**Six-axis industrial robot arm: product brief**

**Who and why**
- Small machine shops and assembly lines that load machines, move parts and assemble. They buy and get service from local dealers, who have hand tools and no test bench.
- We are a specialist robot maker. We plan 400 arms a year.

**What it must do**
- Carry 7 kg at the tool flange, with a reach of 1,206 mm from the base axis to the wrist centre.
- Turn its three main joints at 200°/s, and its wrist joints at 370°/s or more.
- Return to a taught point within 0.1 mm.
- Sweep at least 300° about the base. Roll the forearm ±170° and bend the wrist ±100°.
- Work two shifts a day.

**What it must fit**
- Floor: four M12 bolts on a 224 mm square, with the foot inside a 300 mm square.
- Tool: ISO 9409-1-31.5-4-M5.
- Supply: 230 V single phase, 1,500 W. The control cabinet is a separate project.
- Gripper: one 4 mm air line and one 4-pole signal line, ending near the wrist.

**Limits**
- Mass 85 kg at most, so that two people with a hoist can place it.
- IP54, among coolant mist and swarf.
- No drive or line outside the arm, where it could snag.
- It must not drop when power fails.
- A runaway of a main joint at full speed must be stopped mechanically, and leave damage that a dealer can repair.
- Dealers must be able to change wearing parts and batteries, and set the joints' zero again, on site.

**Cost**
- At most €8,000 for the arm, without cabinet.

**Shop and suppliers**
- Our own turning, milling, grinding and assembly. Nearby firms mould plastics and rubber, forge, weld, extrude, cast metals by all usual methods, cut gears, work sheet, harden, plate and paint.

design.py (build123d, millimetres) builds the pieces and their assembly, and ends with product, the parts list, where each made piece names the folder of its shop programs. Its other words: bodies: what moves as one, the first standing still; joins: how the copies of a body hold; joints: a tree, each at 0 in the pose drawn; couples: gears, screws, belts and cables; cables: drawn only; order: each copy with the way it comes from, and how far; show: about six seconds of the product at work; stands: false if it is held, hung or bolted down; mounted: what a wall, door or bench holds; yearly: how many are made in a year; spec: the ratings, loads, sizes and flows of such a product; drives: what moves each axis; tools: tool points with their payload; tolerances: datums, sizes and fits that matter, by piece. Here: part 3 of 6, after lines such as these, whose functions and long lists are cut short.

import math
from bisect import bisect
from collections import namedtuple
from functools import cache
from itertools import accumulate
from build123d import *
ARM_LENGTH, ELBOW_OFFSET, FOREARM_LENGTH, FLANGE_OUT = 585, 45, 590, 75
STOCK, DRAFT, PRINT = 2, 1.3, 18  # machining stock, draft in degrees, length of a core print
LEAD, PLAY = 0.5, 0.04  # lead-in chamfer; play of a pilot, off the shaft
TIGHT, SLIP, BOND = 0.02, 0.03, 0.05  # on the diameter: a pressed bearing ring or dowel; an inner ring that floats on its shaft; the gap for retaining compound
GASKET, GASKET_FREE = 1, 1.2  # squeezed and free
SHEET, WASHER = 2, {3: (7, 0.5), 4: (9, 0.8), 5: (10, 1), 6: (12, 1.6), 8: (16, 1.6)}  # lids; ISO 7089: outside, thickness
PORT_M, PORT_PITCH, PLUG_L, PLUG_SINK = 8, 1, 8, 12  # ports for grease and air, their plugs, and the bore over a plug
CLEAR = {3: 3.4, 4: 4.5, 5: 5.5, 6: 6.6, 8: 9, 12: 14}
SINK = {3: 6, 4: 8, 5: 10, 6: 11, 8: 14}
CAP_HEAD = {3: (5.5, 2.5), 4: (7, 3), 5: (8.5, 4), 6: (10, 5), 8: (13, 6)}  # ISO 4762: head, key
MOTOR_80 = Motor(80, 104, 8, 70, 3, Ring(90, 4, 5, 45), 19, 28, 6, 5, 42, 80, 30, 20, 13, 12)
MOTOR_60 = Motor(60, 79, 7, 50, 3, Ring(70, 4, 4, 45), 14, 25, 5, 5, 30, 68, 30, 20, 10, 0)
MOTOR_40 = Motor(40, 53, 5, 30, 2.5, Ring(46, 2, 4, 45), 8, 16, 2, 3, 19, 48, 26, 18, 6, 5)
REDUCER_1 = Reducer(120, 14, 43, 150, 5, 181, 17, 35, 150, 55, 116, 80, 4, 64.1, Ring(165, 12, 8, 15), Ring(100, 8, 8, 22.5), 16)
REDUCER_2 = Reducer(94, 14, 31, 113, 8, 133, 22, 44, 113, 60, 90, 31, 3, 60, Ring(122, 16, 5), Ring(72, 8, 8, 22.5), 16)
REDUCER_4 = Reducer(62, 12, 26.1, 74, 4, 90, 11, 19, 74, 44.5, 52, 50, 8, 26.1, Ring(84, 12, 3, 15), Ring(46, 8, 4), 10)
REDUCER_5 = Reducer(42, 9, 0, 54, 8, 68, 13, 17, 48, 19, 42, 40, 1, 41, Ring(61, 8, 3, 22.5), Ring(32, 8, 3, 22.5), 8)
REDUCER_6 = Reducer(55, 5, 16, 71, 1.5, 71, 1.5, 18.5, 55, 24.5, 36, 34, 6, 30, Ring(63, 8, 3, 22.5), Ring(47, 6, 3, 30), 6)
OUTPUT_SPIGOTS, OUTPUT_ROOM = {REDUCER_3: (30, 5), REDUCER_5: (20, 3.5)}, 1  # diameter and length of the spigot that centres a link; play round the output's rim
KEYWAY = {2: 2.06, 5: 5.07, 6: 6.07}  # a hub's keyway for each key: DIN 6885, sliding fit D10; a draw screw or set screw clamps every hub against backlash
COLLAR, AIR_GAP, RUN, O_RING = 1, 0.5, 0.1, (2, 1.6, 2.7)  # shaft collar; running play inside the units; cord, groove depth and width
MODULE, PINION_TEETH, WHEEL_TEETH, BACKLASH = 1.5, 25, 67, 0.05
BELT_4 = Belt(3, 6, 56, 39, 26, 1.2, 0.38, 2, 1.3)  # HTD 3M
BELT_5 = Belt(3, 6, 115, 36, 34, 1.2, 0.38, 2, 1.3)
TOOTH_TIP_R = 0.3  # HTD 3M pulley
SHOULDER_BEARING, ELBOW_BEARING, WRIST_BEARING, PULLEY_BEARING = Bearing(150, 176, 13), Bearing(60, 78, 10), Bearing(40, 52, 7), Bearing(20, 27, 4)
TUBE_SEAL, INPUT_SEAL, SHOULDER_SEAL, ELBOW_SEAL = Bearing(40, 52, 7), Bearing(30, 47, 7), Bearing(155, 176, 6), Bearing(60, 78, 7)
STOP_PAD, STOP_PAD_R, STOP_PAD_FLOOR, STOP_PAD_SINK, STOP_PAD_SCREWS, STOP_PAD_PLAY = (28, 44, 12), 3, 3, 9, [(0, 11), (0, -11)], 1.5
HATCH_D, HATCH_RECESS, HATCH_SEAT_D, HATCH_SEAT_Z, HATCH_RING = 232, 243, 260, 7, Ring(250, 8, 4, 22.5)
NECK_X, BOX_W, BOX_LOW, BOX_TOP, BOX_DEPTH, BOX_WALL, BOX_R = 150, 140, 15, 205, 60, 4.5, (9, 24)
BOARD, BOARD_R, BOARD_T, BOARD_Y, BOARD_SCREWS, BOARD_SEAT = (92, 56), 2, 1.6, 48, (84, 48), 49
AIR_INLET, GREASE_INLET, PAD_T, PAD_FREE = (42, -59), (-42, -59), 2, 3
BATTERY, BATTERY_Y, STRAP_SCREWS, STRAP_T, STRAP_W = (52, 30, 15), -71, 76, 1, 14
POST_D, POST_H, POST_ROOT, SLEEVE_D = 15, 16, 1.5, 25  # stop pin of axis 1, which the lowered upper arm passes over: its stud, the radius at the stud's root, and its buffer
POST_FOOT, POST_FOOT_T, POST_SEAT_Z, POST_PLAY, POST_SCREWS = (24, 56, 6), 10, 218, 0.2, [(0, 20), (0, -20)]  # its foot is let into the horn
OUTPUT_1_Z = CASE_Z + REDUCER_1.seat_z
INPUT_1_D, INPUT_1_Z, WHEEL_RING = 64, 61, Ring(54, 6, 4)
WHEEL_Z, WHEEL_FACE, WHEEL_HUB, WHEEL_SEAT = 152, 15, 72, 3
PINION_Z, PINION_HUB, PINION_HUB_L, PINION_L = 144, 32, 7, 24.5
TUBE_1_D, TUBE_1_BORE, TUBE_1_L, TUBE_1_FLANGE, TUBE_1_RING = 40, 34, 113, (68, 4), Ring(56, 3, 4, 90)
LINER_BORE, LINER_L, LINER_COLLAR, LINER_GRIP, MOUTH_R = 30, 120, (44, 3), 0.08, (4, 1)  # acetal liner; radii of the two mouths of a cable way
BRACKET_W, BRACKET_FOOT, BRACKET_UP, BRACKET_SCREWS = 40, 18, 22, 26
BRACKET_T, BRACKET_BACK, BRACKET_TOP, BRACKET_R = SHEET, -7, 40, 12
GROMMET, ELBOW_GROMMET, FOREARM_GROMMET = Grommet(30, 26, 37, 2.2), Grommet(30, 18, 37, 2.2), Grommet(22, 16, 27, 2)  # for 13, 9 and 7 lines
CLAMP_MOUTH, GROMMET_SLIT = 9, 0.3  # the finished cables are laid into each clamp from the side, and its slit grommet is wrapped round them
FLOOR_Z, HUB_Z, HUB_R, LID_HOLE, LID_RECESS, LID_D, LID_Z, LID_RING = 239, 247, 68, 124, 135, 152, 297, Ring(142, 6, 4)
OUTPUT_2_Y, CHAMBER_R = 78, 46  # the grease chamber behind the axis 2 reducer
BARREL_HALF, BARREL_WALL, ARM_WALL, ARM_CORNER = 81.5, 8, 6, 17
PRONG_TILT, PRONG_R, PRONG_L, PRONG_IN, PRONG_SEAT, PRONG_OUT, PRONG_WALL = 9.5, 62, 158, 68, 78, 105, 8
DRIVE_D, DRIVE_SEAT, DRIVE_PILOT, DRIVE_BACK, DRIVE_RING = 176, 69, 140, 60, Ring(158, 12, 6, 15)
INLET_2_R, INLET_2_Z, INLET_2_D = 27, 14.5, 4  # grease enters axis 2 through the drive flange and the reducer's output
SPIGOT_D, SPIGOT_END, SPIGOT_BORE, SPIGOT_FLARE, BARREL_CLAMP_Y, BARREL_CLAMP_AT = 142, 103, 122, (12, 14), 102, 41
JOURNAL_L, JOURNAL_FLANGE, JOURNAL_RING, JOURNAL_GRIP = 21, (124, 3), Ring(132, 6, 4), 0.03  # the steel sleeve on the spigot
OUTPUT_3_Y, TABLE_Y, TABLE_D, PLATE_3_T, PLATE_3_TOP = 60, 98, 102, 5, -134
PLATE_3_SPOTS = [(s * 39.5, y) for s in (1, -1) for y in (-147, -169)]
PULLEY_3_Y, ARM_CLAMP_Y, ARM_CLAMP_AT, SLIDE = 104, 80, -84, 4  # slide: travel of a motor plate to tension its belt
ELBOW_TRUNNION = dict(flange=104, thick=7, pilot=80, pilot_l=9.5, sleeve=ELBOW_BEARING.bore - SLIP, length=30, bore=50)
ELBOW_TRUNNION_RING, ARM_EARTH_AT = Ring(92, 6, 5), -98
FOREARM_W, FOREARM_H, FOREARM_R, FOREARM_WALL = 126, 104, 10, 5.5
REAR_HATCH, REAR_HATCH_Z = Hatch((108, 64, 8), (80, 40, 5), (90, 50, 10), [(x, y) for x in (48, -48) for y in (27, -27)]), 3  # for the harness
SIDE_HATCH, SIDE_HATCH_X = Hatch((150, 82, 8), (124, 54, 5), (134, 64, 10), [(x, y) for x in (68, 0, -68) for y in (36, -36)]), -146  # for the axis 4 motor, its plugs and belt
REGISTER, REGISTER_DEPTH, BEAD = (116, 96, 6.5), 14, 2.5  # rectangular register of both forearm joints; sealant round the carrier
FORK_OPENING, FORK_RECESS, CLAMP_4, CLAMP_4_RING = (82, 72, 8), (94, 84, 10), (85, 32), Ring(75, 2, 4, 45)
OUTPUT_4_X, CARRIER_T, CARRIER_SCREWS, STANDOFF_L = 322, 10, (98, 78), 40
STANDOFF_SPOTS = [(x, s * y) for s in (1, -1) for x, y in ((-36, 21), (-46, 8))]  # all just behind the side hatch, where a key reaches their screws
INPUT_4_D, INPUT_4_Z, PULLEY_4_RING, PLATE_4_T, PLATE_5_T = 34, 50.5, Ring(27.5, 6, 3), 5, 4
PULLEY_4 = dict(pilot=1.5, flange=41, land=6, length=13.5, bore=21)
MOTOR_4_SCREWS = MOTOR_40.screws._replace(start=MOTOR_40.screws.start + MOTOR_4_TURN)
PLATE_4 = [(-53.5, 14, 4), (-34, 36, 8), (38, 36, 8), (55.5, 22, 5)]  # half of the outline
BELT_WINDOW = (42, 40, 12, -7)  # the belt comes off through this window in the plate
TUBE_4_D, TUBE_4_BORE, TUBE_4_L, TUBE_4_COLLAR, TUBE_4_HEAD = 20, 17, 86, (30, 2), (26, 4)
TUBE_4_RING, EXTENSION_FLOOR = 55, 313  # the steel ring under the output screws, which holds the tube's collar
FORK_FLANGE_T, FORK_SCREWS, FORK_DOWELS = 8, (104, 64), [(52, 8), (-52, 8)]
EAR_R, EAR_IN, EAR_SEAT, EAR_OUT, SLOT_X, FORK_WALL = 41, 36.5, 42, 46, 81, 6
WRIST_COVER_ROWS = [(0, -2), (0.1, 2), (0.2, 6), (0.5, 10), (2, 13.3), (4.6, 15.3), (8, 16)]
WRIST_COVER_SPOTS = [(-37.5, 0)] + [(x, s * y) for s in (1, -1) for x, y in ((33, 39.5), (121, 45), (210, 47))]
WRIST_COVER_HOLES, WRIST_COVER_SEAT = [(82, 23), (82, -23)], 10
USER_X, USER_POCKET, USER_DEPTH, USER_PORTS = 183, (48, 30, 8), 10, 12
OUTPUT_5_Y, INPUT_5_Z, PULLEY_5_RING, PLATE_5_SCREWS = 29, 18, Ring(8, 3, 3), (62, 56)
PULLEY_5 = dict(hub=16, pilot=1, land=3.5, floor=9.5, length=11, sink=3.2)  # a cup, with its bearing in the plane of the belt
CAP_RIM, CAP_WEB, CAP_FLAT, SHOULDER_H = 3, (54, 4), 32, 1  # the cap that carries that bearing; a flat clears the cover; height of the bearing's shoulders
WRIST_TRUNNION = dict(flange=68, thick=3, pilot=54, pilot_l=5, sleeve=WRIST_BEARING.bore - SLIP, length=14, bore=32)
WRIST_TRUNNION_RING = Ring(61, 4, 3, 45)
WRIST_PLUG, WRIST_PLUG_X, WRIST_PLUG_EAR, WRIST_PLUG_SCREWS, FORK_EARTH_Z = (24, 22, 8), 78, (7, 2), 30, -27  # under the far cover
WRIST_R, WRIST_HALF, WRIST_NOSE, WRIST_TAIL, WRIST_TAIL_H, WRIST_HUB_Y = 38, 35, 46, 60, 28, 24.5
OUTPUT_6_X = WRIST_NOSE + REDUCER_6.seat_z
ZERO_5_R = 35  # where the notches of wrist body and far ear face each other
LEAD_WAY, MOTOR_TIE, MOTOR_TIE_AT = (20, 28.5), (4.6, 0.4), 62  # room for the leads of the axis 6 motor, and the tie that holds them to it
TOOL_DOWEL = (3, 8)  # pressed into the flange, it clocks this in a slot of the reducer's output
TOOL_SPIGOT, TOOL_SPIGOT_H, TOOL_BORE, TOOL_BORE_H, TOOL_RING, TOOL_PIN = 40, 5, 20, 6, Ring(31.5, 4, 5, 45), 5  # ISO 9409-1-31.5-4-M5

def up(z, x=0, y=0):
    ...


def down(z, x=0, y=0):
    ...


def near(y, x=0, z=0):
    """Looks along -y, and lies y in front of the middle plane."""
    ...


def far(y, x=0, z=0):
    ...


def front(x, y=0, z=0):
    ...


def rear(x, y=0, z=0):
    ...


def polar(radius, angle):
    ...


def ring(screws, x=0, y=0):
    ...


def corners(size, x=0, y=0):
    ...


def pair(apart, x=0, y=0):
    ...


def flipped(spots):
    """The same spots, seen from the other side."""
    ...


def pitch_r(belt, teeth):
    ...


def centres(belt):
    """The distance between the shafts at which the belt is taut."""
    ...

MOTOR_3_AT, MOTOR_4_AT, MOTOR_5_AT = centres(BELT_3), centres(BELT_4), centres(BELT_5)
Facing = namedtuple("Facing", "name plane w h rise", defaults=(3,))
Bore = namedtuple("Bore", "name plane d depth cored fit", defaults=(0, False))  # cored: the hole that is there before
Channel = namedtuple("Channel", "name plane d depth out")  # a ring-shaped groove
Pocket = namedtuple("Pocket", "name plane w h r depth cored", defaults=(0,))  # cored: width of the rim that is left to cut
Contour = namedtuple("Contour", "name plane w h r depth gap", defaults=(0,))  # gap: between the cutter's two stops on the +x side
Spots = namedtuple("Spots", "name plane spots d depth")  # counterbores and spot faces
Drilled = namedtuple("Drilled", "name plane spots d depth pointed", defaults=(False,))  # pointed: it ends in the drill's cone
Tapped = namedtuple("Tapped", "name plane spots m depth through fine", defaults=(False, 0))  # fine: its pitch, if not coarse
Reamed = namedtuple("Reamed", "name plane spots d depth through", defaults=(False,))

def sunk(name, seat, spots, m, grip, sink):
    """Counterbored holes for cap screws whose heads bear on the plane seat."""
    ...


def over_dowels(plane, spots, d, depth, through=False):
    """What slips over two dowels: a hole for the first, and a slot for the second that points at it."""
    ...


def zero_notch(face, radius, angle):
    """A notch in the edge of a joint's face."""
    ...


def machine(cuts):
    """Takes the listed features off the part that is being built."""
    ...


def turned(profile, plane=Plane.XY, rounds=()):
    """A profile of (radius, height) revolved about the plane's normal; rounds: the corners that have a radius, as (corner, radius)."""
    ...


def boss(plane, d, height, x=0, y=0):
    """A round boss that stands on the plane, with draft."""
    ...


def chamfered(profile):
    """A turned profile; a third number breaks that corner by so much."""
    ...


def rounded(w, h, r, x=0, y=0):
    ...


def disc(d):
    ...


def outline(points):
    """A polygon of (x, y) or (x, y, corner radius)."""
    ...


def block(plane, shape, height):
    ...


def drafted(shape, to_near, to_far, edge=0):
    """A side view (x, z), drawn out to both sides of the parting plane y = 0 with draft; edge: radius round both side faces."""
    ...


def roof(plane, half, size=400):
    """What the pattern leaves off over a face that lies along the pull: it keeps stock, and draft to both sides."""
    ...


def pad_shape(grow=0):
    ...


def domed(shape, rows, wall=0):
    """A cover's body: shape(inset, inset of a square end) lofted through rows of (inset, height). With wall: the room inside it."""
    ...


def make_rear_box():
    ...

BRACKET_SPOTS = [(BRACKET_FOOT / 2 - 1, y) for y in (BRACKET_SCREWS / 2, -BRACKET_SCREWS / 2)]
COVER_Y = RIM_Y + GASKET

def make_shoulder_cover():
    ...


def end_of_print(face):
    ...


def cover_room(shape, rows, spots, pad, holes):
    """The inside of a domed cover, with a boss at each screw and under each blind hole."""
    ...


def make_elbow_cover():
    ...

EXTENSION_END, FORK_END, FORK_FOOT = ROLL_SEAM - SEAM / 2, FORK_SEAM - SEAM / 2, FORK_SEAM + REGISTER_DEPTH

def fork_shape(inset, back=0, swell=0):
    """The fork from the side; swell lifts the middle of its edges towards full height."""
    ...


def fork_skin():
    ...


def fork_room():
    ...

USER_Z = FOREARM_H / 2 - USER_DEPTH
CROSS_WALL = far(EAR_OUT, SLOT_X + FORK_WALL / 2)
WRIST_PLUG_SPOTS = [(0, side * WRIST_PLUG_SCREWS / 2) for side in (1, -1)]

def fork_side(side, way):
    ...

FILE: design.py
FORK_CUTS = [
    Facing("foot", rear(FORK_FOOT), REGISTER[0] + 8, REGISTER[1] + 10, 5),
    Contour("register", rear(FORK_FOOT), REGISTER[0] - 0.4, REGISTER[1] - 0.4, REGISTER[2], FORK_FOOT - FORK_END),
    Pocket("recess for the gasket", rear(FORK_FOOT), *FORK_RECESS, GASKET, 28),
    Tapped("clamp plate screws", rear(FORK_FOOT - GASKET), ring(CLAMP_4_RING), CLAMP_4_RING.m, FORK_FLANGE_T + 4, True),
    Drilled("foot screws", rear(FORK_FOOT), corners(FORK_SCREWS), CLEAR[5], FORK_FLANGE_T + 4),
    *over_dowels(rear(FORK_FOOT), flipped(FORK_DOWELS), 5, FORK_FLANGE_T + 4, True),
    *fork_side(near, 1),
    Pocket("seat of the motor plate", near(EAR_OUT, MOTOR_5_AT), PLATE_5_SCREWS[0] + 18, PLATE_5_SCREWS[1] + 14, 6.5, EAR_OUT - EAR_SEAT),
    Tapped("reducer screws", near(EAR_SEAT), ring(REDUCER_5.case), REDUCER_5.case.m, EAR_SEAT - EAR_IN, True),
    Tapped("motor plate screws", near(EAR_SEAT, MOTOR_5_AT), corners(PLATE_5_SCREWS), 4, 6, True),
    *fork_side(far, -1),
    Tapped("trunnion screws", far(EAR_SEAT), ring(WRIST_TRUNNION_RING), WRIST_TRUNNION_RING.m, EAR_SEAT - EAR_IN, True),
    Tapped("connector screws", CROSS_WALL, WRIST_PLUG_SPOTS, 3, 5.5),
    Tapped("earth screw", CROSS_WALL, [(0, FORK_EARTH_Z)], 4, 6.5),
    Pocket("pocket for the user's ports", up(USER_Z + USER_DEPTH + 2, USER_X), *USER_POCKET, USER_DEPTH + 2),
    Tapped("air port and signal socket", up(USER_Z, USER_X), pair(2 * USER_PORTS), PORT_M, 5, True, PORT_PITCH),
    zero_notch(up(EAR_R + 2), EAR_IN + 1, 90)._replace(depth=EAR_R + 2 - ZERO_5_R + 1),
]


def make_wrist_fork():
    with BuildPart() as fork:
        add(fork_skin())
        add(fork_room(), mode=Mode.SUBTRACT)
        machine(FORK_CUTS)
    return fork.part


@cache
def wrist_cover_skin():
    return domed(fork_shape, WRIST_COVER_ROWS)


@cache
def wrist_cover_room():
    return cover_room(fork_shape, WRIST_COVER_ROWS, WRIST_COVER_SPOTS, 7.5, WRIST_COVER_HOLES)


WRIST_COVER_H = WRIST_COVER_ROWS[-1][1]
WRIST_COVER_CUTS = [
    Facing("joint face", down(0, (FORK_END - EAR_R) / 2), FORK_END + EAR_R + 4, FOREARM_H + 4),
    *sunk("cover screws", up(WRIST_COVER_SEAT), WRIST_COVER_SPOTS, 3, WRIST_COVER_SEAT, WRIST_COVER_H - WRIST_COVER_SEAT),
    Tapped("holes for hose clips", up(WRIST_COVER_H), WRIST_COVER_HOLES, 3, 5),
]


@cache
def make_wrist_cover():
    with BuildPart() as cover:
        add(wrist_cover_skin())
        add(wrist_cover_room(), mode=Mode.SUBTRACT)
        machine(WRIST_COVER_CUTS)
    return cover.part


# ================================================================ Wrist body
@cache
def wrist_body_skin():
    side, nose = WRIST_HALF + STOCK, REDUCER_6.flange_d / 2
    with BuildPart() as skin:
        add(turned([(0, -side), (WRIST_R - 1.5, -side), (WRIST_R, 0), (WRIST_R - 1.5, side), (0, side)], far(0)))
        add(turned([(0, 0), (nose - 1, 0), (nose, WRIST_NOSE - 6), (nose, WRIST_NOSE + 6), (0, WRIST_NOSE + 6)], front(0)))
        add(roof(front(-WRIST_NOSE), nose), mode=Mode.SUBTRACT)
        add(drafted(outline([(0, 3 - WRIST_R), (WRIST_TAIL + 1, -WRIST_TAIL_H, 8), (WRIST_TAIL + 1, WRIST_TAIL_H, 8), (0, WRIST_R - 3)]), WRIST_HALF - 2, WRIST_HALF - 2, 4))
    return skin.part


@cache
def wrist_body_room():
    high, mouth, lip = MOTOR_40.frame / 2 + 3, REDUCER_6.tail_d / 2 - STOCK, WRIST_BEARING.od / 2 - 3
    with BuildPart() as room:
        add(drafted(outline([(0, -high - 5), (WRIST_TAIL - 4, -high, 3.5), (WRIST_TAIL - 4, high, 3.5), (0, high + 5)]), WRIST_HALF - 7, WRIST_HALF - 7, 3))
        add(turned([(0, -WRIST_HUB_Y), (WRIST_R - 7, -WRIST_HUB_Y), (WRIST_R - 7, WRIST_HUB_Y), (0, WRIST_HUB_Y)], far(0)))
        add(boss(far(-WRIST_HALF), REDUCER_5.out_d + 6, WRIST_HALF - WRIST_HUB_Y + STOCK), mode=Mode.SUBTRACT)
        add(boss(near(-WRIST_HALF), WRIST_BEARING.od + 8, WRIST_BEARING.width + 2.5), mode=Mode.SUBTRACT)
        add(turned([(0, WRIST_HUB_Y - 4), (lip, WRIST_HUB_Y - 4), (lip, WRIST_HALF + STOCK), (lip - 1, end_of_print(WRIST_HALF)), (0, end_of_print(WRIST_HALF))], far(0)))
        add(block(far(0), rounded(WRIST_TAIL - 10, LEAD_WAY[0], 3, 5 - WRIST_TAIL / 2), LEAD_WAY[1]))
        add(turned([(0, 12), (mouth - 4, 12), (mouth, 24), (mouth, end_of_print(WRIST_NOSE)), (0, end_of_print(WRIST_NOSE) + 1.5)], front(0)))
    return room.part


WRIST_BODY_CUTS = [
    Facing("near side", near(WRIST_HALF, -6), 2 * WRIST_R + 14, 2 * WRIST_R + 2),
    Bore("room for the axis 5 output", near(WRIST_HALF), REDUCER_5.out_d + OUTPUT_ROOM, WRIST_HALF - OUTPUT_5_Y),
    Bore("pilot of the output", near(OUTPUT_5_Y), OUTPUT_SPIGOTS[REDUCER_5][0], OUTPUT_5_Y - WRIST_HUB_Y + STOCK + LEAD, 0, True),
    Drilled("output screws", near(OUTPUT_5_Y), ring(REDUCER_5.out), CLEAR[REDUCER_5.out.m], OUTPUT_5_Y - WRIST_HUB_Y + STOCK),
    Facing("far side", far(WRIST_HALF, -6), 2 * WRIST_R + 14, 2 * WRIST_R + 2),
    Bore("bearing seat", far(WRIST_HALF), WRIST_BEARING.od - TIGHT, WRIST_BEARING.width, WRIST_BEARING.od - 6, True),
    Bore("seat of the output screws", far(3 - WRIST_HUB_Y), REDUCER_5.out.pcd + WASHER[3][0] + 2, 3),
    zero_notch(far(WRIST_HALF), ZERO_5_R, 90),
    Facing("nose", front(-WRIST_NOSE), REDUCER_6.flange_d + 4, REDUCER_6.flange_d + 4, 4),
    Bore("pilot of the axis 6 reducer", front(-WRIST_NOSE), REDUCER_6.tail_d, 26, REDUCER_6.tail_d - 12, True),
    Tapped("reducer screws", front(-WRIST_NOSE), ring(REDUCER_6.case), REDUCER_6.case.m, 8),
    zero_notch(front(-WRIST_NOSE), REDUCER_6.flange_d / 2, 180),
]


def make_wrist_body():
    with BuildPart() as wrist:
        add(wrist_body_skin())
        add(wrist_body_room(), mode=Mode.SUBTRACT)
        machine(WRIST_BODY_CUTS)
    return wrist.part


# ================================================================ Gears of axis 1
def tip_r(teeth):
    return MODULE * (teeth / 2 + 1)


def tooth_gaps(teeth):
    """The gaps between involute teeth of 20 degrees; a tooth points along +x."""
    pitch, angle = MODULE * teeth / 2, math.radians(20)
    base, root = pitch * math.cos(angle), pitch - 1.25 * MODULE

    def half_gap(r):
        roll = math.acos(min(base / r, 1))
        return math.degrees((math.pi * MODULE / 2 + BACKLASH) / (2 * pitch) - math.tan(angle) + angle + math.tan(roll) - roll)

    start, out = max(base, root), tip_r(teeth) + 0.2
    with BuildSketch() as gap:
        with BuildLine():
            for s in (1, -1):
                ThreePointArc(*[polar(r, s * half_gap(r)) for r in (start, (start + out) / 2, out)])
                if start > root:
                    Line(polar(root, s * half_gap(root)), polar(start, s * half_gap(start)))
            for r in (root, out):
                Line(polar(r, half_gap(r)), polar(r, -half_gap(r)))
        make_face()
    with BuildSketch() as gaps:
        with PolarLocations(0, teeth, 180 / teeth):
            add(gap.sketch)
    return gaps.sketch


def keyway_to(motor):
    return motor.shaft / 2 + 0.4 * motor.key + 0.4


def keyed_bore(motor):
    with BuildSketch() as bore:
        Circle(motor.shaft / 2)
        Rectangle(keyway_to(motor), KEYWAY[motor.key], align=(Align.MIN, Align.CENTER))
    return bore.sketch


PINION_PROFILE = chamfered([(MOTOR_80.shaft / 2, 0, LEAD), (PINION_HUB / 2, 0, LEAD), (PINION_HUB / 2, PINION_HUB_L), (tip_r(PINION_TEETH), PINION_HUB_L, LEAD),
                            (tip_r(PINION_TEETH), PINION_L, LEAD), (MOTOR_80.shaft / 2, PINION_L, LEAD)])


def make_pinion():
    with BuildPart() as pinion:
        add(turned(PINION_PROFILE))
        extrude(keyed_bore(MOTOR_80), PINION_L, mode=Mode.SUBTRACT)  # DIN 6885 key, 6 wide
        extrude(Pos(0, 0, PINION_HUB_L) * tooth_gaps(PINION_TEETH), PINION_L, dir=(0, 0, 1), mode=Mode.SUBTRACT)
    return pinion.part


WHEEL_WEB, WHEEL_SINK = OUTPUT_1_Z - INPUT_1_Z - WHEEL_Z, 6
WHEEL_PROFILE = chamfered([(REDUCER_1.out_bore / 2, 0, LEAD), (tip_r(WHEEL_TEETH), 0, LEAD), (tip_r(WHEEL_TEETH), WHEEL_FACE, LEAD), (WHEEL_HUB / 2, WHEEL_FACE),
                           (WHEEL_HUB / 2, WHEEL_WEB + WHEEL_SEAT, LEAD), (INPUT_1_D / 2, WHEEL_WEB + WHEEL_SEAT, LEAD), (INPUT_1_D / 2, WHEEL_WEB), (REDUCER_1.out_bore / 2, WHEEL_WEB, LEAD)])
WHEEL_CUTS = sunk("wheel screws", down(WHEEL_SINK), ring(WHEEL_RING), WHEEL_RING.m, WHEEL_WEB - WHEEL_SINK, WHEEL_SINK)


def make_gear_wheel():
    with BuildPart() as wheel:
        add(turned(WHEEL_PROFILE))
        machine(WHEEL_CUTS)
        extrude(tooth_gaps(WHEEL_TEETH), WHEEL_FACE, dir=(0, 0, 1), mode=Mode.SUBTRACT)
    return wheel.part


# ================================================================ Turned pieces
TUBE_1_PROFILE = chamfered([(TUBE_1_BORE / 2, -TUBE_1_L, 0.4), ((TUBE_1_D - PLAY) / 2, -TUBE_1_L, 1), ((TUBE_1_D - PLAY) / 2, 0), (TUBE_1_FLANGE[0] / 2, 0, 0.3),
                            (TUBE_1_FLANGE[0] / 2, TUBE_1_FLANGE[1], LEAD), (TUBE_1_BORE / 2, TUBE_1_FLANGE[1], 1)])
TUBE_1_CUTS = [Drilled("flange screws", up(TUBE_1_FLANGE[1]), ring(TUBE_1_RING), CLEAR[TUBE_1_RING.m], TUBE_1_FLANGE[1])]


def make_axis_1_cable_tube():
    """The inner wall of the grease room: ground all along, and hardened where the lip of its seal runs."""
    with BuildPart() as tube:
        add(turned(TUBE_1_PROFILE))
        machine(TUBE_1_CUTS)
    return tube.part


def mouths(profile):
    """The radii at both ends of a cable way; its profile begins and ends on the bore."""
    return list(zip((profile[-1], profile[0]), MOUTH_R))


LINER_D = TUBE_1_BORE + LINER_GRIP
LINER_PROFILE = chamfered([(LINER_BORE / 2, -LINER_L), (LINER_D / 2, -LINER_L, LEAD), (LINER_D / 2, 0), (LINER_COLLAR[0] / 2, 0, 0.3),
                           (LINER_COLLAR[0] / 2, LINER_COLLAR[1], LEAD), (LINER_BORE / 2, LINER_COLLAR[1])])
TUBE_4_PROFILE = chamfered([(TUBE_4_BORE / 2, -TUBE_4_L), (TUBE_4_D / 2 - PLAY, -TUBE_4_L, 0.3), (TUBE_4_D / 2 - PLAY, -TUBE_4_COLLAR[1]), (TUBE_4_COLLAR[0] / 2, -TUBE_4_COLLAR[1], 0.3),
                            (TUBE_4_COLLAR[0] / 2, 0, 0.3), (TUBE_4_HEAD[0] / 2, 0), (TUBE_4_HEAD[0] / 2, TUBE_4_HEAD[1], 0.3), (TUBE_4_BORE / 2, TUBE_4_HEAD[1])])


def make_cable_liner():
    with BuildPart() as liner:
        add(turned(LINER_PROFILE, rounds=mouths(LINER_PROFILE)))
    return liner.part


def make_axis_4_cable_tube():
    with BuildPart() as tube:
        add(turned(TUBE_4_PROFILE, rounds=mouths(TUBE_4_PROFILE)))
    return tube.part


POST_BLANK = 60  # the disc from which the foot is milled
STOP_PIN_PROFILE = chamfered([(0, -POST_FOOT_T), (POST_BLANK / 2, -POST_FOOT_T), (POST_BLANK / 2, 0), (POST_D / 2, 0), (POST_D / 2, POST_H, 1), (0, POST_H)])
STOP_PIN_ROUNDS = [((POST_D / 2, 0), POST_ROOT)]
STOP_PIN_CUTS = sunk("foot screws", up(-6), POST_SCREWS, 6, POST_FOOT_T - 6, 6)


def make_stop_pin():
    """The fuse of axis 1. Struck 12 mm up, its stud bends at 17 kN, and has taken up the 166 J of the loaded arm at full speed when it leans about 48 degrees.
    The foot stays flat and spares the horn; the pin is then unscrewed and renewed."""
    with BuildPart() as pin:
        add(turned(STOP_PIN_PROFILE, rounds=STOP_PIN_ROUNDS))
        extrude(rounded(*POST_FOOT), POST_H, both=True, mode=Mode.INTERSECT)
        machine(STOP_PIN_CUTS)
    return pin.part


JOURNAL_D = SHOULDER_BEARING.bore + JOURNAL_GRIP
JOURNAL_PROFILE = chamfered([(SPIGOT_D / 2, -JOURNAL_L, 1), (SHOULDER_SEAL.bore / 2, -JOURNAL_L, 1.5), (SHOULDER_SEAL.bore / 2, -SHOULDER_BEARING.width, 0.3), (JOURNAL_D / 2, -SHOULDER_BEARING.width),
                             (JOURNAL_D / 2, JOURNAL_FLANGE[1], 1), (JOURNAL_FLANGE[0] / 2, JOURNAL_FLANGE[1], 1), (JOURNAL_FLANGE[0] / 2, 0, 0.3), (SPIGOT_D / 2, 0)])
JOURNAL_CUTS = [Drilled("sleeve screws", up(JOURNAL_FLANGE[1]), ring(JOURNAL_RING), CLEAR[JOURNAL_RING.m], JOURNAL_FLANGE[1])]


def make_shoulder_sleeve():
    """It carries the shoulder bearing's inner ring, pressed against a shoulder, and the hardened, ground track of the seal."""
    with BuildPart() as sleeve:
        add(turned(JOURNAL_PROFILE))
        machine(JOURNAL_CUTS)
    return sleeve.part


DRIVE_T, DRIVE_STEP, DRIVE_WEB = BARREL_HALF - DRIVE_BACK, DRIVE_SEAT - DRIVE_BACK, OUTPUT_2_Y - DRIVE_BACK
MOTOR_RECESS, DRIVE_SINK = MOTOR_80.pilot_h + LEAD, 6.5

SEAL_FLOOR, OUTPUT_2_SINK = MOTOR_RECESS + INPUT_SEAL.width + LEAD, MOTOR_RECESS + REDUCER_2.out.m
DRIVE_FLANGE_PROFILE = chamfered([
    (MOTOR_80.pilot / 2, 0, LEAD), ((DRIVE_PILOT - PLAY) / 2, 0, 1), ((DRIVE_PILOT - PLAY) / 2, DRIVE_STEP), (DRIVE_D / 2, DRIVE_STEP, LEAD), (DRIVE_D / 2, DRIVE_T, LEAD),
    (REDUCER_2.out_d / 2, DRIVE_T, LEAD), (REDUCER_2.out_d / 2, DRIVE_WEB), (INPUT_SEAL.bore / 2 + 3, DRIVE_WEB), (INPUT_SEAL.bore / 2 + 3, SEAL_FLOOR), (INPUT_SEAL.od / 2, SEAL_FLOOR),
    (INPUT_SEAL.od / 2, MOTOR_RECESS, LEAD), (MOTOR_80.pilot / 2, MOTOR_RECESS)])
INLET_2 = rear(DRIVE_D / 2, 0, INLET_2_Z)
DRIVE_FLANGE_CUTS = [
    Drilled("grease way", up(DRIVE_WEB), [(INLET_2_R, 0)], INLET_2_D + 1, DRIVE_WEB - INLET_2_Z + INLET_2_D / 2 + LEAD),
    Drilled("grease inlet", INLET_2, [(0, 0)], PORT_M - PORT_PITCH, (DRIVE_D - REDUCER_2.out_d) / 2 - 6, True),
    Drilled("grease inlet", INLET_2.offset((REDUCER_2.out_d - DRIVE_D) / 2 + 6), [(0, 0)], INLET_2_D, REDUCER_2.out_d / 2 + 6 - INLET_2_R, True),
    Tapped("grease inlet", INLET_2, [(0, 0)], PORT_M, PLUG_L + 2, True, PORT_PITCH),
    *sunk("output screws", down(OUTPUT_2_SINK), ring(REDUCER_2.out), REDUCER_2.out.m, DRIVE_WEB - OUTPUT_2_SINK, OUTPUT_2_SINK),
    Tapped("motor screws", down(0), ring(MOTOR_80.screws), MOTOR_80.screws.m, 10),
    *sunk("flange screws", up(DRIVE_T - DRIVE_SINK), ring(DRIVE_RING), DRIVE_RING.m, DRIVE_T - DRIVE_SINK - DRIVE_STEP, DRIVE_SINK),
]


def make_drive_flange():
    with BuildPart() as flange:
        add(turned(DRIVE_FLANGE_PROFILE))
        machine(DRIVE_FLANGE_CUTS)
    return flange.part


def trunnion_profile(flange, thick, pilot, pilot_l, sleeve, length, bore):
    """A hollow trunnion: flange, pilot in the casting, and the sleeve on which the bearing floats."""
    return chamfered([(bore / 2, -length, 1), (sleeve / 2, -length, 1), (sleeve / 2, -pilot_l), ((pilot - PLAY) / 2, -pilot_l, LEAD), ((pilot - PLAY) / 2, 0), (flange / 2, 0, 0.3),
                      (flange / 2, thick, LEAD), (bore / 2, thick, 2)])


def trunnion_cuts(thick, screws):
    """The flange's screws, and two threads between them by which the trunnion is jacked out of its pilot."""
    jacks = screws._replace(count=2, start=screws.start + 180 / screws.count)
    return [Drilled("flange screws", up(thick), ring(screws), CLEAR[screws.m], thick), Tapped("jacking threads", up(thick), ring(jacks), screws.m, thick, True)]


ELBOW_TRUNNION_PROFILE, WRIST_TRUNNION_PROFILE = trunnion_profile(**ELBOW_TRUNNION), trunnion_profile(**WRIST_TRUNNION)
ELBOW_TRUNNION_CUTS, WRIST_TRUNNION_CUTS = trunnion_cuts(ELBOW_TRUNNION["thick"], ELBOW_TRUNNION_RING), trunnion_cuts(WRIST_TRUNNION["thick"], WRIST_TRUNNION_RING)


def make_elbow_trunnion():
    with BuildPart() as trunnion:
        add(turned(ELBOW_TRUNNION_PROFILE))
        machine(ELBOW_TRUNNION_CUTS)
    return trunnion.part


def make_wrist_trunnion():
    with BuildPart() as trunnion:
        add(turned(WRIST_TRUNNION_PROFILE))
        machine(WRIST_TRUNNION_CUTS)
    return trunnion.part


TOOL_T, TOOL_PILOT_L, TOOL_SINK = FLANGE_OUT - OUTPUT_6_X, 2, 3.2
TOOL_BASE, TOOL_DOWEL_AT = TOOL_T - TOOL_SPIGOT_H, (REDUCER_6.out.pcd / 2, 0)
TOOL_FLANGE_PROFILE = chamfered([
    (0, -TOOL_PILOT_L), ((REDUCER_6.out_bore - PLAY) / 2, -TOOL_PILOT_L, LEAD), ((REDUCER_6.out_bore - PLAY) / 2, 0), (REDUCER_6.out_d / 2, 0, 0.3), (REDUCER_6.out_d / 2, TOOL_BASE, 0.3),
    (TOOL_SPIGOT / 2, TOOL_BASE), (TOOL_SPIGOT / 2, TOOL_T, LEAD), (TOOL_BORE / 2, TOOL_T, LEAD), (TOOL_BORE / 2, TOOL_T - TOOL_BORE_H), (0, TOOL_T - TOOL_BORE_H)])
TOOL_FLANGE_CUTS = [
    *sunk("output screws", up(TOOL_BASE - TOOL_SINK), ring(REDUCER_6.out), REDUCER_6.out.m, TOOL_BASE - TOOL_SINK, TOOL_SINK),
    Tapped("tool screws", up(TOOL_T), ring(TOOL_RING), TOOL_RING.m, TOOL_T, True),
    Reamed("tool pin", up(TOOL_T), [(0, TOOL_RING.pcd / 2)], TOOL_PIN, TOOL_BORE_H),
    Reamed("dowel hole", up(TOOL_BASE), [TOOL_DOWEL_AT], TOOL_DOWEL[0] - TIGHT, TOOL_BASE, True),
    zero_notch(up(TOOL_BASE), REDUCER_6.out_d / 2 - 1.5, 180)._replace(depth=TOOL_BASE + 0.2),
]


def make_tool_flange():  # ISO 9409-1-31.5-4-M5
    with BuildPart() as flange:
        add(turned(TOOL_FLANGE_PROFILE))
        machine(TOOL_FLANGE_CUTS)
    return flange.part


# ================================================================ Belt stages
def rim_r(belt, teeth):
    return round(pitch_r(belt, teeth) - belt.land, 2)


def groove_r(belt, teeth):
    """The circle of the centres of the grooves' round floors."""
    return rim_r(belt, teeth) - belt.groove_h + belt.groove_w / 2


def grooves(belt, teeth):
    with BuildSketch() as sketch:
        with PolarLocations(groove_r(belt, teeth) + belt.groove_w / 2, teeth):
            SlotCenterToCenter(belt.groove_w, belt.groove_w)
    return sketch.sketch


def tip_angle(belt):
    """From the middle of a groove of a driven pulley to the centre of the radius on the next tooth tip, in radians."""
    tips, floors = rim_r(belt, belt.driven) - TOOTH_TIP_R, groove_r(belt, belt.driven)
    return math.acos((tips ** 2 + floors ** 2 - (belt.groove_w / 2 + TOOTH_TIP_R) ** 2) / (2 * tips * floors))


def rounded_grooves(belt):
    """The grooves of a driven pulley: each round floor runs into the radii of two tooth tips, which spare the belt."""
    rim, half, centre = rim_r(belt, belt.driven), belt.groove_w / 2, Vector(groove_r(belt, belt.driven), 0)
    outward = Vector(math.cos(tip_angle(belt)), math.sin(tip_angle(belt)))
    flank = centre + (outward * (rim - TOOTH_TIP_R) - centre).normalized() * half
    with BuildSketch() as groove:
        with BuildLine():
            RadiusArc(centre - (half, 0), flank, half)
            RadiusArc(flank, outward * rim, -TOOTH_TIP_R)
            Polyline(outward * rim, outward * (rim + half), (rim + half, 0))
            mirror(about=Plane.XZ)
        make_face()
    with BuildSketch() as sketch:
        with PolarLocations(0, belt.driven):
            add(groove.sketch)
    return sketch.sketch


def flanged_profile(rim, seat, pilot, flange, land, length, bore):
    """A pulley that is screwed to a reducer's hollow input: it has a flange and a pilot on that side."""
    return chamfered([(bore / 2, 0), (seat / 2, 0), (seat / 2, -pilot, 0.3), (flange / 2, -pilot), (flange / 2, land), (rim, land), (rim, length, 0.3), (bore / 2, length, LEAD)])


def hub_profile(rim, hub, pilot, land, length, **_):
    """A pulley whose hub is the shaft of a wave generator."""
    return chamfered([(0, -pilot), ((hub - PLAY) / 2, -pilot, 0.3), ((hub - PLAY) / 2, land), (rim, land, 0.3), (rim, length, 0.3), (0, length)])


def cup_cuts(hub, land, floor, length, sink, **_):
    return [Channel("bearing seat", down(land), hub + 0.2, floor - LEAD - land, PULLEY_BEARING.od - TIGHT),
            Channel("room behind the inner ring", down(floor - LEAD), hub + 0.2, LEAD, PULLEY_BEARING.od - 2 * SHOULDER_H),
            *sunk("pulley screws", up(length - sink), ring(PULLEY_5_RING), PULLEY_5_RING.m, length - sink + 1, sink)]


PULLEY_4_PROFILE, PULLEY_5_PROFILE = flanged_profile(rim_r(BELT_4, BELT_4.driven), INPUT_4_D, **PULLEY_4), hub_profile(rim_r(BELT_5, BELT_5.driven), **PULLEY_5)
PULLEY_4_CUTS = [Drilled("pulley screws", up(PULLEY_4["length"]), ring(PULLEY_4_RING), CLEAR[PULLEY_4_RING.m], PULLEY_4["length"])]
PULLEY_5_CUTS = cup_cuts(**PULLEY_5)


def make_axis_4_reducer_pulley():
    with BuildPart() as pulley:
        add(turned(PULLEY_4_PROFILE))
        extrude(Pos(0, 0, PULLEY_4["land"]) * rounded_grooves(BELT_4), PULLEY_4["length"], dir=(0, 0, 1), mode=Mode.SUBTRACT)  # HTD 3M
        machine(PULLEY_4_CUTS)
    return pulley.part


def make_axis_5_reducer_pulley():
    with BuildPart() as pulley:
        add(turned(PULLEY_5_PROFILE))
        extrude(Pos(0, 0, PULLEY_5["land"]) * rounded_grooves(BELT_5), PULLEY_5["length"], dir=(0, 0, 1), mode=Mode.SUBTRACT)  # HTD 3M
        machine(PULLEY_5_CUTS)
    return pulley.part


CAP_RECESS, CAP_BORE, CAP_STUB = REDUCER_5.tail_z - REDUCER_5.seat_z + 0.3, PULLEY_5["hub"] + 2 * AIR_GAP, PULLEY_BEARING.bore - SLIP
CAP_TOP = INPUT_5_Z + PULLEY_5["floor"] - LEAD - REDUCER_5.seat_z
CAP_PROFILE = chamfered([(CAP_BORE / 2, CAP_RECESS), (REDUCER_5.tail_d / 2, CAP_RECESS), (REDUCER_5.tail_d / 2, 0, 0.3), (REDUCER_5.flange_d / 2, 0, 0.3), (REDUCER_5.flange_d / 2, CAP_RIM, 0.3),
                         (CAP_WEB[0] / 2, CAP_RIM), (CAP_WEB[0] / 2, CAP_WEB[1], LEAD), (PULLEY_BEARING.bore / 2 + SHOULDER_H, CAP_WEB[1]), (PULLEY_BEARING.bore / 2 + SHOULDER_H, CAP_TOP - PULLEY_BEARING.width),
                         (CAP_STUB / 2, CAP_TOP - PULLEY_BEARING.width), (CAP_STUB / 2, CAP_TOP, 0.3), (CAP_BORE / 2, CAP_TOP, 0.3)])
CAP_CUTS = [Drilled("case screws", up(CAP_RIM), ring(REDUCER_5.case), CLEAR[REDUCER_5.case.m], CAP_RIM), Pocket("flat", up(CAP_RIM, -CAP_FLAT - 4), 8, 32, 3.5, CAP_RIM + 0.2)]


def make_axis_5_bearing_cap():
    """It closes the open back of the reducer, and takes the pull of the belt off the wave generator."""
    with BuildPart() as cap:
        add(turned(CAP_PROFILE))
        machine(CAP_CUTS)
    return cap.part


def pulley_w(belt):
    """Over both flanges of a bought pulley."""
    return belt.width * 4 / 3


def set_screw_hole(belt, motor, hub):
    hub_d, hub_l, m = hub
    return Drilled("tapped", far(hub_d / 2, 0, pulley_w(belt) + hub_l / 2), [(0, 0)], m, (hub_d - motor.shaft) / 2 + 1)


def make_pulley(belt, teeth, motor, hub):
    """A bought pulley with two flanges, a keyway along +x, and a hub with a set screw along +y."""
    rim, wide, (hub_d, hub_l, _) = rim_r(belt, teeth), pulley_w(belt), hub
    flange = (wide - belt.width - 1) / 2
    with BuildPart() as pulley:
        add(turned([(0, 0), (rim + 2, 0), (rim + 2, flange), (rim, flange), (rim, wide - flange), (rim + 2, wide - flange), (rim + 2, wide), (hub_d / 2, wide), (hub_d / 2, wide + hub_l), (0, wide + hub_l)]))
        extrude(Pos(0, 0, flange) * grooves(belt, teeth), wide - 2 * flange, mode=Mode.SUBTRACT)
        extrude(keyed_bore(motor), wide + hub_l, mode=Mode.SUBTRACT)
        machine([set_screw_hole(belt, motor, hub)])
    return pulley.part


def belt_runs(belt):
    """The pitch line, from where it meets the driven pulley: (length, centre's x, radius, angle at the start) of an arc, a straight, an arc and a straight."""
    r1, r2, c = pitch_r(belt, belt.driven), pitch_r(belt, belt.driver), centres(belt)
    a = math.asin((r1 - r2) / c)
    top, low = 90 - math.degrees(a), 270 + math.degrees(a)
    return [(r1 * (math.pi + 2 * a), 0, r1, top), (c * math.cos(a), 0, r1, low), (r2 * (math.pi - 2 * a), c, r2, low), (c * math.cos(a), c, r2, top)]


def belt_phases(belt):
    """The angle at which a tooth of the belt lies on the driven pulley, and on the driver."""
    wrap, straight, (_, _, r2, low), _ = belt_runs(belt)
    return wrap[3], low - math.degrees((wrap[0] + straight[0]) / r2)


def make_belt(belt):
    """The driven pulley's axis is z, and the driver lies along +x."""
    runs, teeth = belt_runs(belt), []
    starts = [0, *accumulate(run[0] for run in runs)]
    for s in (k * belt.pitch for k in range(belt.teeth)):
        k = bisect(starts, s) - 1
        (_, x, r, angle), s = runs[k], s - starts[k]
        teeth.append(Pos(x, 0) * (Rot(0, 0, angle) * Pos(r, s) if k % 2 else Rot(0, 0, angle + math.degrees(s / r)) * Pos(r, 0)))
    with BuildPart() as loop:
        with BuildSketch():
            for out, mode in ((belt.back - belt.land, Mode.ADD), (-belt.land, Mode.SUBTRACT)):
                ends = [Vector(x, 0) + Vector(polar(r + out, angle)) for _, x, r, angle in runs]
                with BuildLine():
                    ThreePointArc(ends[0], (-runs[0][2] - out, 0), ends[1])
                    Line(ends[1], ends[2])
                    ThreePointArc(ends[2], (runs[2][1] + runs[2][2] + out, 0), ends[3])
                    Line(ends[3], ends[0])
                make_face(mode=mode)
            with Locations(*teeth), Locations((belt.groove_w / 2 - belt.land - belt.groove_h, 0)):
                Circle(belt.groove_w / 2 - 0.1)
        extrude(amount=belt.width / 2, both=True)
    return loop.part


CARRIER_SIZE = (REGISTER[0] - 0.2, REGISTER[1] - 0.2, REGISTER[2])
CARRIER_CUTS = [
    Bore("pilot of the reducer", up(0), REDUCER_4.tail_d, CARRIER_T, 0, True),
    Tapped("reducer screws", up(0), ring(REDUCER_4.case), REDUCER_4.case.m, CARRIER_T, True),
    Tapped("standoffs", up(0), STANDOFF_SPOTS, 4, CARRIER_T, True),
    Drilled("carrier screws", up(0), corners(CARRIER_SCREWS), CLEAR[6], CARRIER_T),
]


def make_axis_4_carrier():
    with BuildPart() as carrier:
        with BuildSketch():
            RectangleRounded(*CARRIER_SIZE)
        extrude(amount=-CARRIER_T)
        machine(CARRIER_CUTS)
    return carrier.part


def motor_plate(shape, thick, motor, at, spots, m, motor_screws=None):
    """A plate that carries a motor at x = at; its own screws stand in slots, to tension the belt."""
    with BuildPart() as plate:
        with BuildSketch():
            add(shape)
            with Locations((at, 0)):
                Circle(motor.pilot / 2 + 0.1, mode=Mode.SUBTRACT)
                with Locations(*ring(motor_screws or motor.screws)):
                    Circle(motor.screws.m / 2, mode=Mode.SUBTRACT)
            with Locations(*spots):
                SlotCenterToCenter(SLIDE, CLEAR[m], mode=Mode.SUBTRACT)
        extrude(amount=thick)
    return plate.part


PLATE_3_SLOTS = [(-b, a) for a, b in PLATE_3_SPOTS]


def make_axis_3_motor_plate():
    r = TABLE_D / 2 - 2
    with BuildSketch() as shape:
        with Locations((PRONG_L, 0)):
            Circle(r)
        add(outline([(PRONG_L, r), (-PLATE_3_TOP, r, 8), (-PLATE_3_TOP, -r, 8), (PRONG_L, -r)]))
        with Locations((-PLATE_3_TOP, 0)):
            Rectangle(r, 2 * r, align=(Align.MAX, Align.CENTER), mode=Mode.SUBTRACT)
    return motor_plate(shape.sketch, PLATE_3_T, MOTOR_60, MOTOR_3_AT, PLATE_3_SLOTS, 5)


def make_axis_4_motor_plate():
    shape = outline([(x, -y, r) for x, y, r in PLATE_4] + PLATE_4[::-1]) - rounded(*BELT_WINDOW)
    return motor_plate(shape, PLATE_4_T, MOTOR_40, MOTOR_4_AT, STANDOFF_SPOTS, 4, MOTOR_4_SCREWS)


def make_axis_5_motor_plate():
    shape = rounded(PLATE_5_SCREWS[0] + 14, PLATE_5_SCREWS[1] + 12, 6, MOTOR_5_AT)
    return motor_plate(shape, PLATE_5_T, MOTOR_40, MOTOR_5_AT, corners(PLATE_5_SCREWS, MOTOR_5_AT), 4)


# ================================================================ Lids, brackets, gaskets and the board
def lid(shape, spots):
    with BuildPart() as plate:
        with BuildSketch():
            add(shape)
            with Locations(*spots):
                Circle(CLEAR[4] / 2, mode=Mode.SUBTRACT)
        extrude(amount=SHEET)
    return plate.part


def make_bottom_plate():
    return lid(disc(HATCH_SEAT_D - 2), ring(HATCH_RING))


def make_turret_lid():
    return lid(disc(LID_D), ring(LID_RING))


def make_elbow_hatch():
    return lid(rounded(*REAR_HATCH.size), REAR_HATCH.screws)


def make_side_hatch():
    return lid(rounded(*SIDE_HATCH.size), SIDE_HATCH.screws)


def make_forearm_clamp_plate():
    with BuildSketch() as shape:
        SlotOverall(*CLAMP_4, CLAMP_4_RING.start)
        Circle(FOREARM_GROMMET.hole / 2, mode=Mode.SUBTRACT)
        Rectangle(CLAMP_MOUTH, CLAMP_4[1], CLAMP_4_RING.start, align=(Align.CENTER, Align.MIN), mode=Mode.SUBTRACT)
    return lid(shape.sketch, ring(CLAMP_4_RING))


def make_cable_tube_ring():
    return lid(disc(TUBE_4_RING) - disc(TUBE_4_HEAD[0] + LEAD), ring(REDUCER_4.out))


BRACKET_TOE = BRACKET_BACK + BRACKET_FOOT + 3


def make_harness_bracket():
    t, back = BRACKET_T, BRACKET_BACK
    with BuildPart() as bracket:
        section = outline([(back, 0, 2 * t), (BRACKET_TOE, 0), (BRACKET_TOE, t), (back + t, t, t), (back + t, BRACKET_TOP), (back, BRACKET_TOP)])
        extrude(near(0).location * section, BRACKET_W / 2, both=True)
        fillet(bracket.edges().filter_by(Axis.X).group_by(Axis.Z)[-1], BRACKET_R)
        fillet(bracket.edges().filter_by(Axis.Z).group_by(Axis.X)[-1], 2 * t)
        machine([Drilled("grommet", rear(back + t, 0, BRACKET_UP), [(0, 0)], GROMMET.hole, t), Drilled("screws", up(t), BRACKET_SPOTS, CLEAR[4], t)])
        with Locations((back, 0, BRACKET_TOP)):
            Box(4 * t, CLAMP_MOUTH, GROMMET.hole, mode=Mode.SUBTRACT)
    return bracket.part


BOX_FLOOR = BOX_DEPTH - BOX_WALL
STRAP_IN, STRAP_END, STRAP_RISE = BATTERY[0] / 2 + 1, STRAP_SCREWS / 2 + 5, BOARD_SEAT - BOX_FLOOR + PAD_T + BATTERY[2]


def make_battery_strap():
    t = STRAP_T
    under = [(STRAP_END, 0), (STRAP_IN, 0, 2 * t), (STRAP_IN, STRAP_RISE, t)]
    over = [(STRAP_IN + t, STRAP_RISE + t, 2 * t), (STRAP_IN + t, t, t), (STRAP_END, t)]
    section = outline(under + [(-x, *rest) for x, *rest in under[::-1] + over[::-1]] + over)
    with BuildPart() as strap:
        extrude(near(0).location * section, STRAP_W / 2, both=True)
        machine([Drilled("screws", up(t), pair(STRAP_SCREWS), CLEAR[3], t)])
    return strap.part


def make_battery_pad():
    with BuildPart() as pad:
        with BuildSketch():
            RectangleRounded(BATTERY[0] - 4, BATTERY[1] - 8, 3)
        extrude(amount=PAD_FREE)
    return pad.part


def make_stop_pad():
    with BuildPart() as pad:
        extrude(pad_shape(), STOP_PAD[2], taper=DRAFT)
        fillet(pad.faces().sort_by(Axis.Z)[-1].edges(), 1)
        with BuildSketch(up(STOP_PAD_FLOOR)), Locations(*STOP_PAD_SCREWS):
            Circle(STOP_PAD_SINK / 2)
        extrude(amount=STOP_PAD[2], taper=-DRAFT, mode=Mode.SUBTRACT)
        machine([Drilled("screws", up(STOP_PAD_FLOOR), STOP_PAD_SCREWS, CLEAR[4], STOP_PAD_FLOOR)])
    return pad.part


def gasket(cover, plane):
    """A flat gasket with the shape of the cover's joint face, which lies on the plane."""
    joint = max((face for face in cover.faces().filter_by(plane) if abs(plane.to_local_coords(face.center()).Z) < 0.01), key=lambda face: face.area)
    with BuildPart() as sheet:
        extrude(plane.to_local_coords(joint), GASKET_FREE, dir=(0, 0, 1))
    return sheet.part


def make_rear_box_gasket():
    return gasket(make_rear_box(), Plane.XY)


def make_shoulder_gasket():
    return gasket(make_shoulder_cover(), far(COVER_Y))


def make_elbow_gasket():
    return gasket(make_elbow_cover(), Plane.XY)


def make_wrist_gasket():
    return gasket(make_wrist_cover(), Plane.XY)


def frame_gasket(recess, opening):
    """A gasket that lies in a recess round an opening, so that the screws clamp metal on metal."""
    with BuildPart() as sheet:
        with BuildSketch():
            add(recess)
            offset(amount=-LEAD)
            add(opening, mode=Mode.SUBTRACT)
        extrude(amount=GASKET_FREE)
    return sheet.part


def make_bottom_gasket():
    return frame_gasket(disc(HATCH_RECESS), disc(HATCH_D))


def make_lid_gasket():
    return frame_gasket(disc(LID_RECESS), disc(LID_HOLE))


def make_hatch_gasket():
    return frame_gasket(rounded(*REAR_HATCH.recess), rounded(*REAR_HATCH.opening))


def make_side_gasket():
    return frame_gasket(rounded(*SIDE_HATCH.recess), rounded(*SIDE_HATCH.opening))


def make_fork_gasket():
    return frame_gasket(rounded(*FORK_RECESS), rounded(*FORK_OPENING))


def make_encoder_board():
    with BuildPart() as board:
        with BuildSketch():
            RectangleRounded(*BOARD, BOARD_R)
            with Locations(*corners(BOARD_SCREWS)):
                Circle(3.2 / 2, mode=Mode.SUBTRACT)
        extrude(amount=BOARD_T)
    return board.part


# ================================================================ Bought motors: the flange's face is z = 0, and the shaft points to +z
def motor_section(motor, reliefs):
    """The square frame with its corners turned off; behind the flange they are relieved for the screws."""
    with BuildSketch() as section:
        Rectangle(motor.frame, motor.frame)
        Circle(motor.diagonal / 2, mode=Mode.INTERSECT)
        if reliefs:
            wide = CAP_HEAD[motor.screws.m][0] + 1
            with PolarLocations(motor.screws.pcd / 2 + wide / 2, motor.screws.count, motor.screws.start):
                SlotCenterToCenter(wide, wide, mode=Mode.SUBTRACT)
    return section.sketch


def end_wall(motor):
    return motor.flange + motor.frame / 10


def port(motor, side):
    """The middle of the power plug (side 1) or the encoder plug (side -1)."""
    return Vector(motor.frame / 2 + motor.proud - motor.plug / 2, side * (motor.plug + 1) / 2, -motor.stator_l - motor.brake_l - motor.plug / 2)


def plug(motor, side, root):
    middle = port(motor, side)
    reach = middle.X + motor.plug / 2
    return block(up(middle.Z - motor.plug / 2), rounded(reach - root, motor.plug, 1, (reach + root) / 2, middle.Y), motor.plug + 2 * (side > 0))


def key(motor, z, length):
    """A DIN 6885 key in the +x side of a shaft of this motor's size."""
    with BuildPart() as body:
        with BuildSketch(rear((motor.shaft - motor.key) / 2, 0, z)):
            SlotOverall(length, motor.key - PLAY, 90)
        extrude(amount=0.9 * motor.key)
    return body.part


def end_thread(motor):
    return Drilled("tapped", up(motor.shaft_l), [(0, 0)], motor.end_m, 3 * motor.end_m)


@cache
def make_stator(motor):
    wall, bore, gap = end_wall(motor), motor.shaft / 2 + RUN / 4, motor.rotor / 2 + AIR_GAP
    with BuildPart() as stator:
        extrude(motor_section(motor, False), -motor.flange)
        extrude(motor_section(motor, True), -motor.stator_l)
        add(turned(chamfered([(0, 0), ((motor.pilot - PLAY) / 2, 0), ((motor.pilot - PLAY) / 2, motor.pilot_h, LEAD), (0, motor.pilot_h)])))
        add(turned([(0, motor.pilot_h), (bore, motor.pilot_h), (bore, -wall), (gap, -wall), (gap, wall - motor.stator_l), (bore, wall - motor.stator_l), (bore, -motor.stator_l), (0, -motor.stator_l)]), mode=Mode.SUBTRACT)
        machine([Drilled("flange screws", up(0), ring(motor.screws), CLEAR[motor.screws.m], motor.flange)])
    return stator.part


@cache
def make_rotor(motor):
    r, iron, wall = motor.shaft / 2, motor.rotor / 2, end_wall(motor) + RUN / 2
    collar, disc, end = motor.pilot_h + COLLAR, -motor.stator_l - motor.brake_l / 2, -motor.stator_l - motor.brake_l - motor.encoder_l / 3
    with BuildPart() as rotor:
        add(turned(chamfered([(0, motor.shaft_l), (r - PLAY / 4, motor.shaft_l, LEAD), (r - PLAY / 4, collar), (r + 2, collar), (r + 2, motor.pilot_h + RUN), (r, motor.pilot_h + RUN), (r, -wall), (iron, -wall),
                              (iron, wall - motor.stator_l), (r, wall - motor.stator_l), (r, disc + 2), (iron + 4, disc + 2), (iron + 4, disc - 2), (r / 2, disc - 2), (r / 2, end), (0, end)])))
        add(key(motor, (collar + motor.shaft_l) / 2, motor.shaft_l - collar - 3))
        machine([end_thread(motor)])
    return rotor.part


@cache
def make_brake(motor):
    r, room, top = motor.shaft / 2 + AIR_GAP, motor.rotor / 2 + 5, -motor.stator_l
    disc, low = top - motor.brake_l / 2, top - motor.brake_l
    with BuildPart() as brake:
        extrude(Pos(0, 0, top) * motor_section(motor, True), -motor.brake_l)
        add(plug(motor, 1, motor.frame * 0.3 + AIR_GAP))
        add(turned([(0, top), (r, top), (r, disc + 2.2), (room, disc + 2.2), (room, disc - 2.2), (r, disc - 2.2), (r, low), (0, low)]), mode=Mode.SUBTRACT)
    return brake.part


@cache
def make_encoder(motor):
    r, can, top = motor.shaft / 4 + AIR_GAP, motor.frame * 0.3, -motor.stator_l - motor.brake_l
    with BuildPart() as encoder:
        add(turned(chamfered([(r, top), (can, top), (can, top - motor.encoder_l, 2), (0, top - motor.encoder_l), (0, top - motor.encoder_l / 2), (r, top - motor.encoder_l / 2)])))
        add(plug(motor, -1, can * 0.6))
    return encoder.part


# ================================================================ Bought reducers: the output's face is z = 0, and the unit lies below it
def race(unit, play):
    """The main bearing's rollers, as a ridge round the output."""
    r, z, ridge = (unit.out_d - PLAY) / 2 + play, -unit.nose_z - 3, unit.out_d / 60
    return [(r, z + ridge), (r + ridge, z), (r, z - ridge), (r, z - 3 - play)]


def o_ring_z(unit):
    return -unit.seat_z - min(6, (unit.tail_z - unit.seat_z) / 2)


def case_holes(unit):
    spots, m, seat = ring(unit.case), unit.case.m, down(-unit.seat_z)
    if unit is REDUCER_2:
        return [Drilled("tapped", seat, spots, m, 16)]
    holes = [Drilled("case screws", seat, spots, CLEAR[m], unit.seat_z - unit.flange_z)]
    if unit is REDUCER_6:
        holes += [Spots("heads", up(-unit.flange_z), spots, SINK[m], NOSE_SINK), Drilled("tapped", down(-unit.tail_z), flipped(ring(MOTOR_40.screws)), MOTOR_40.screws.m, 7)]
    return holes
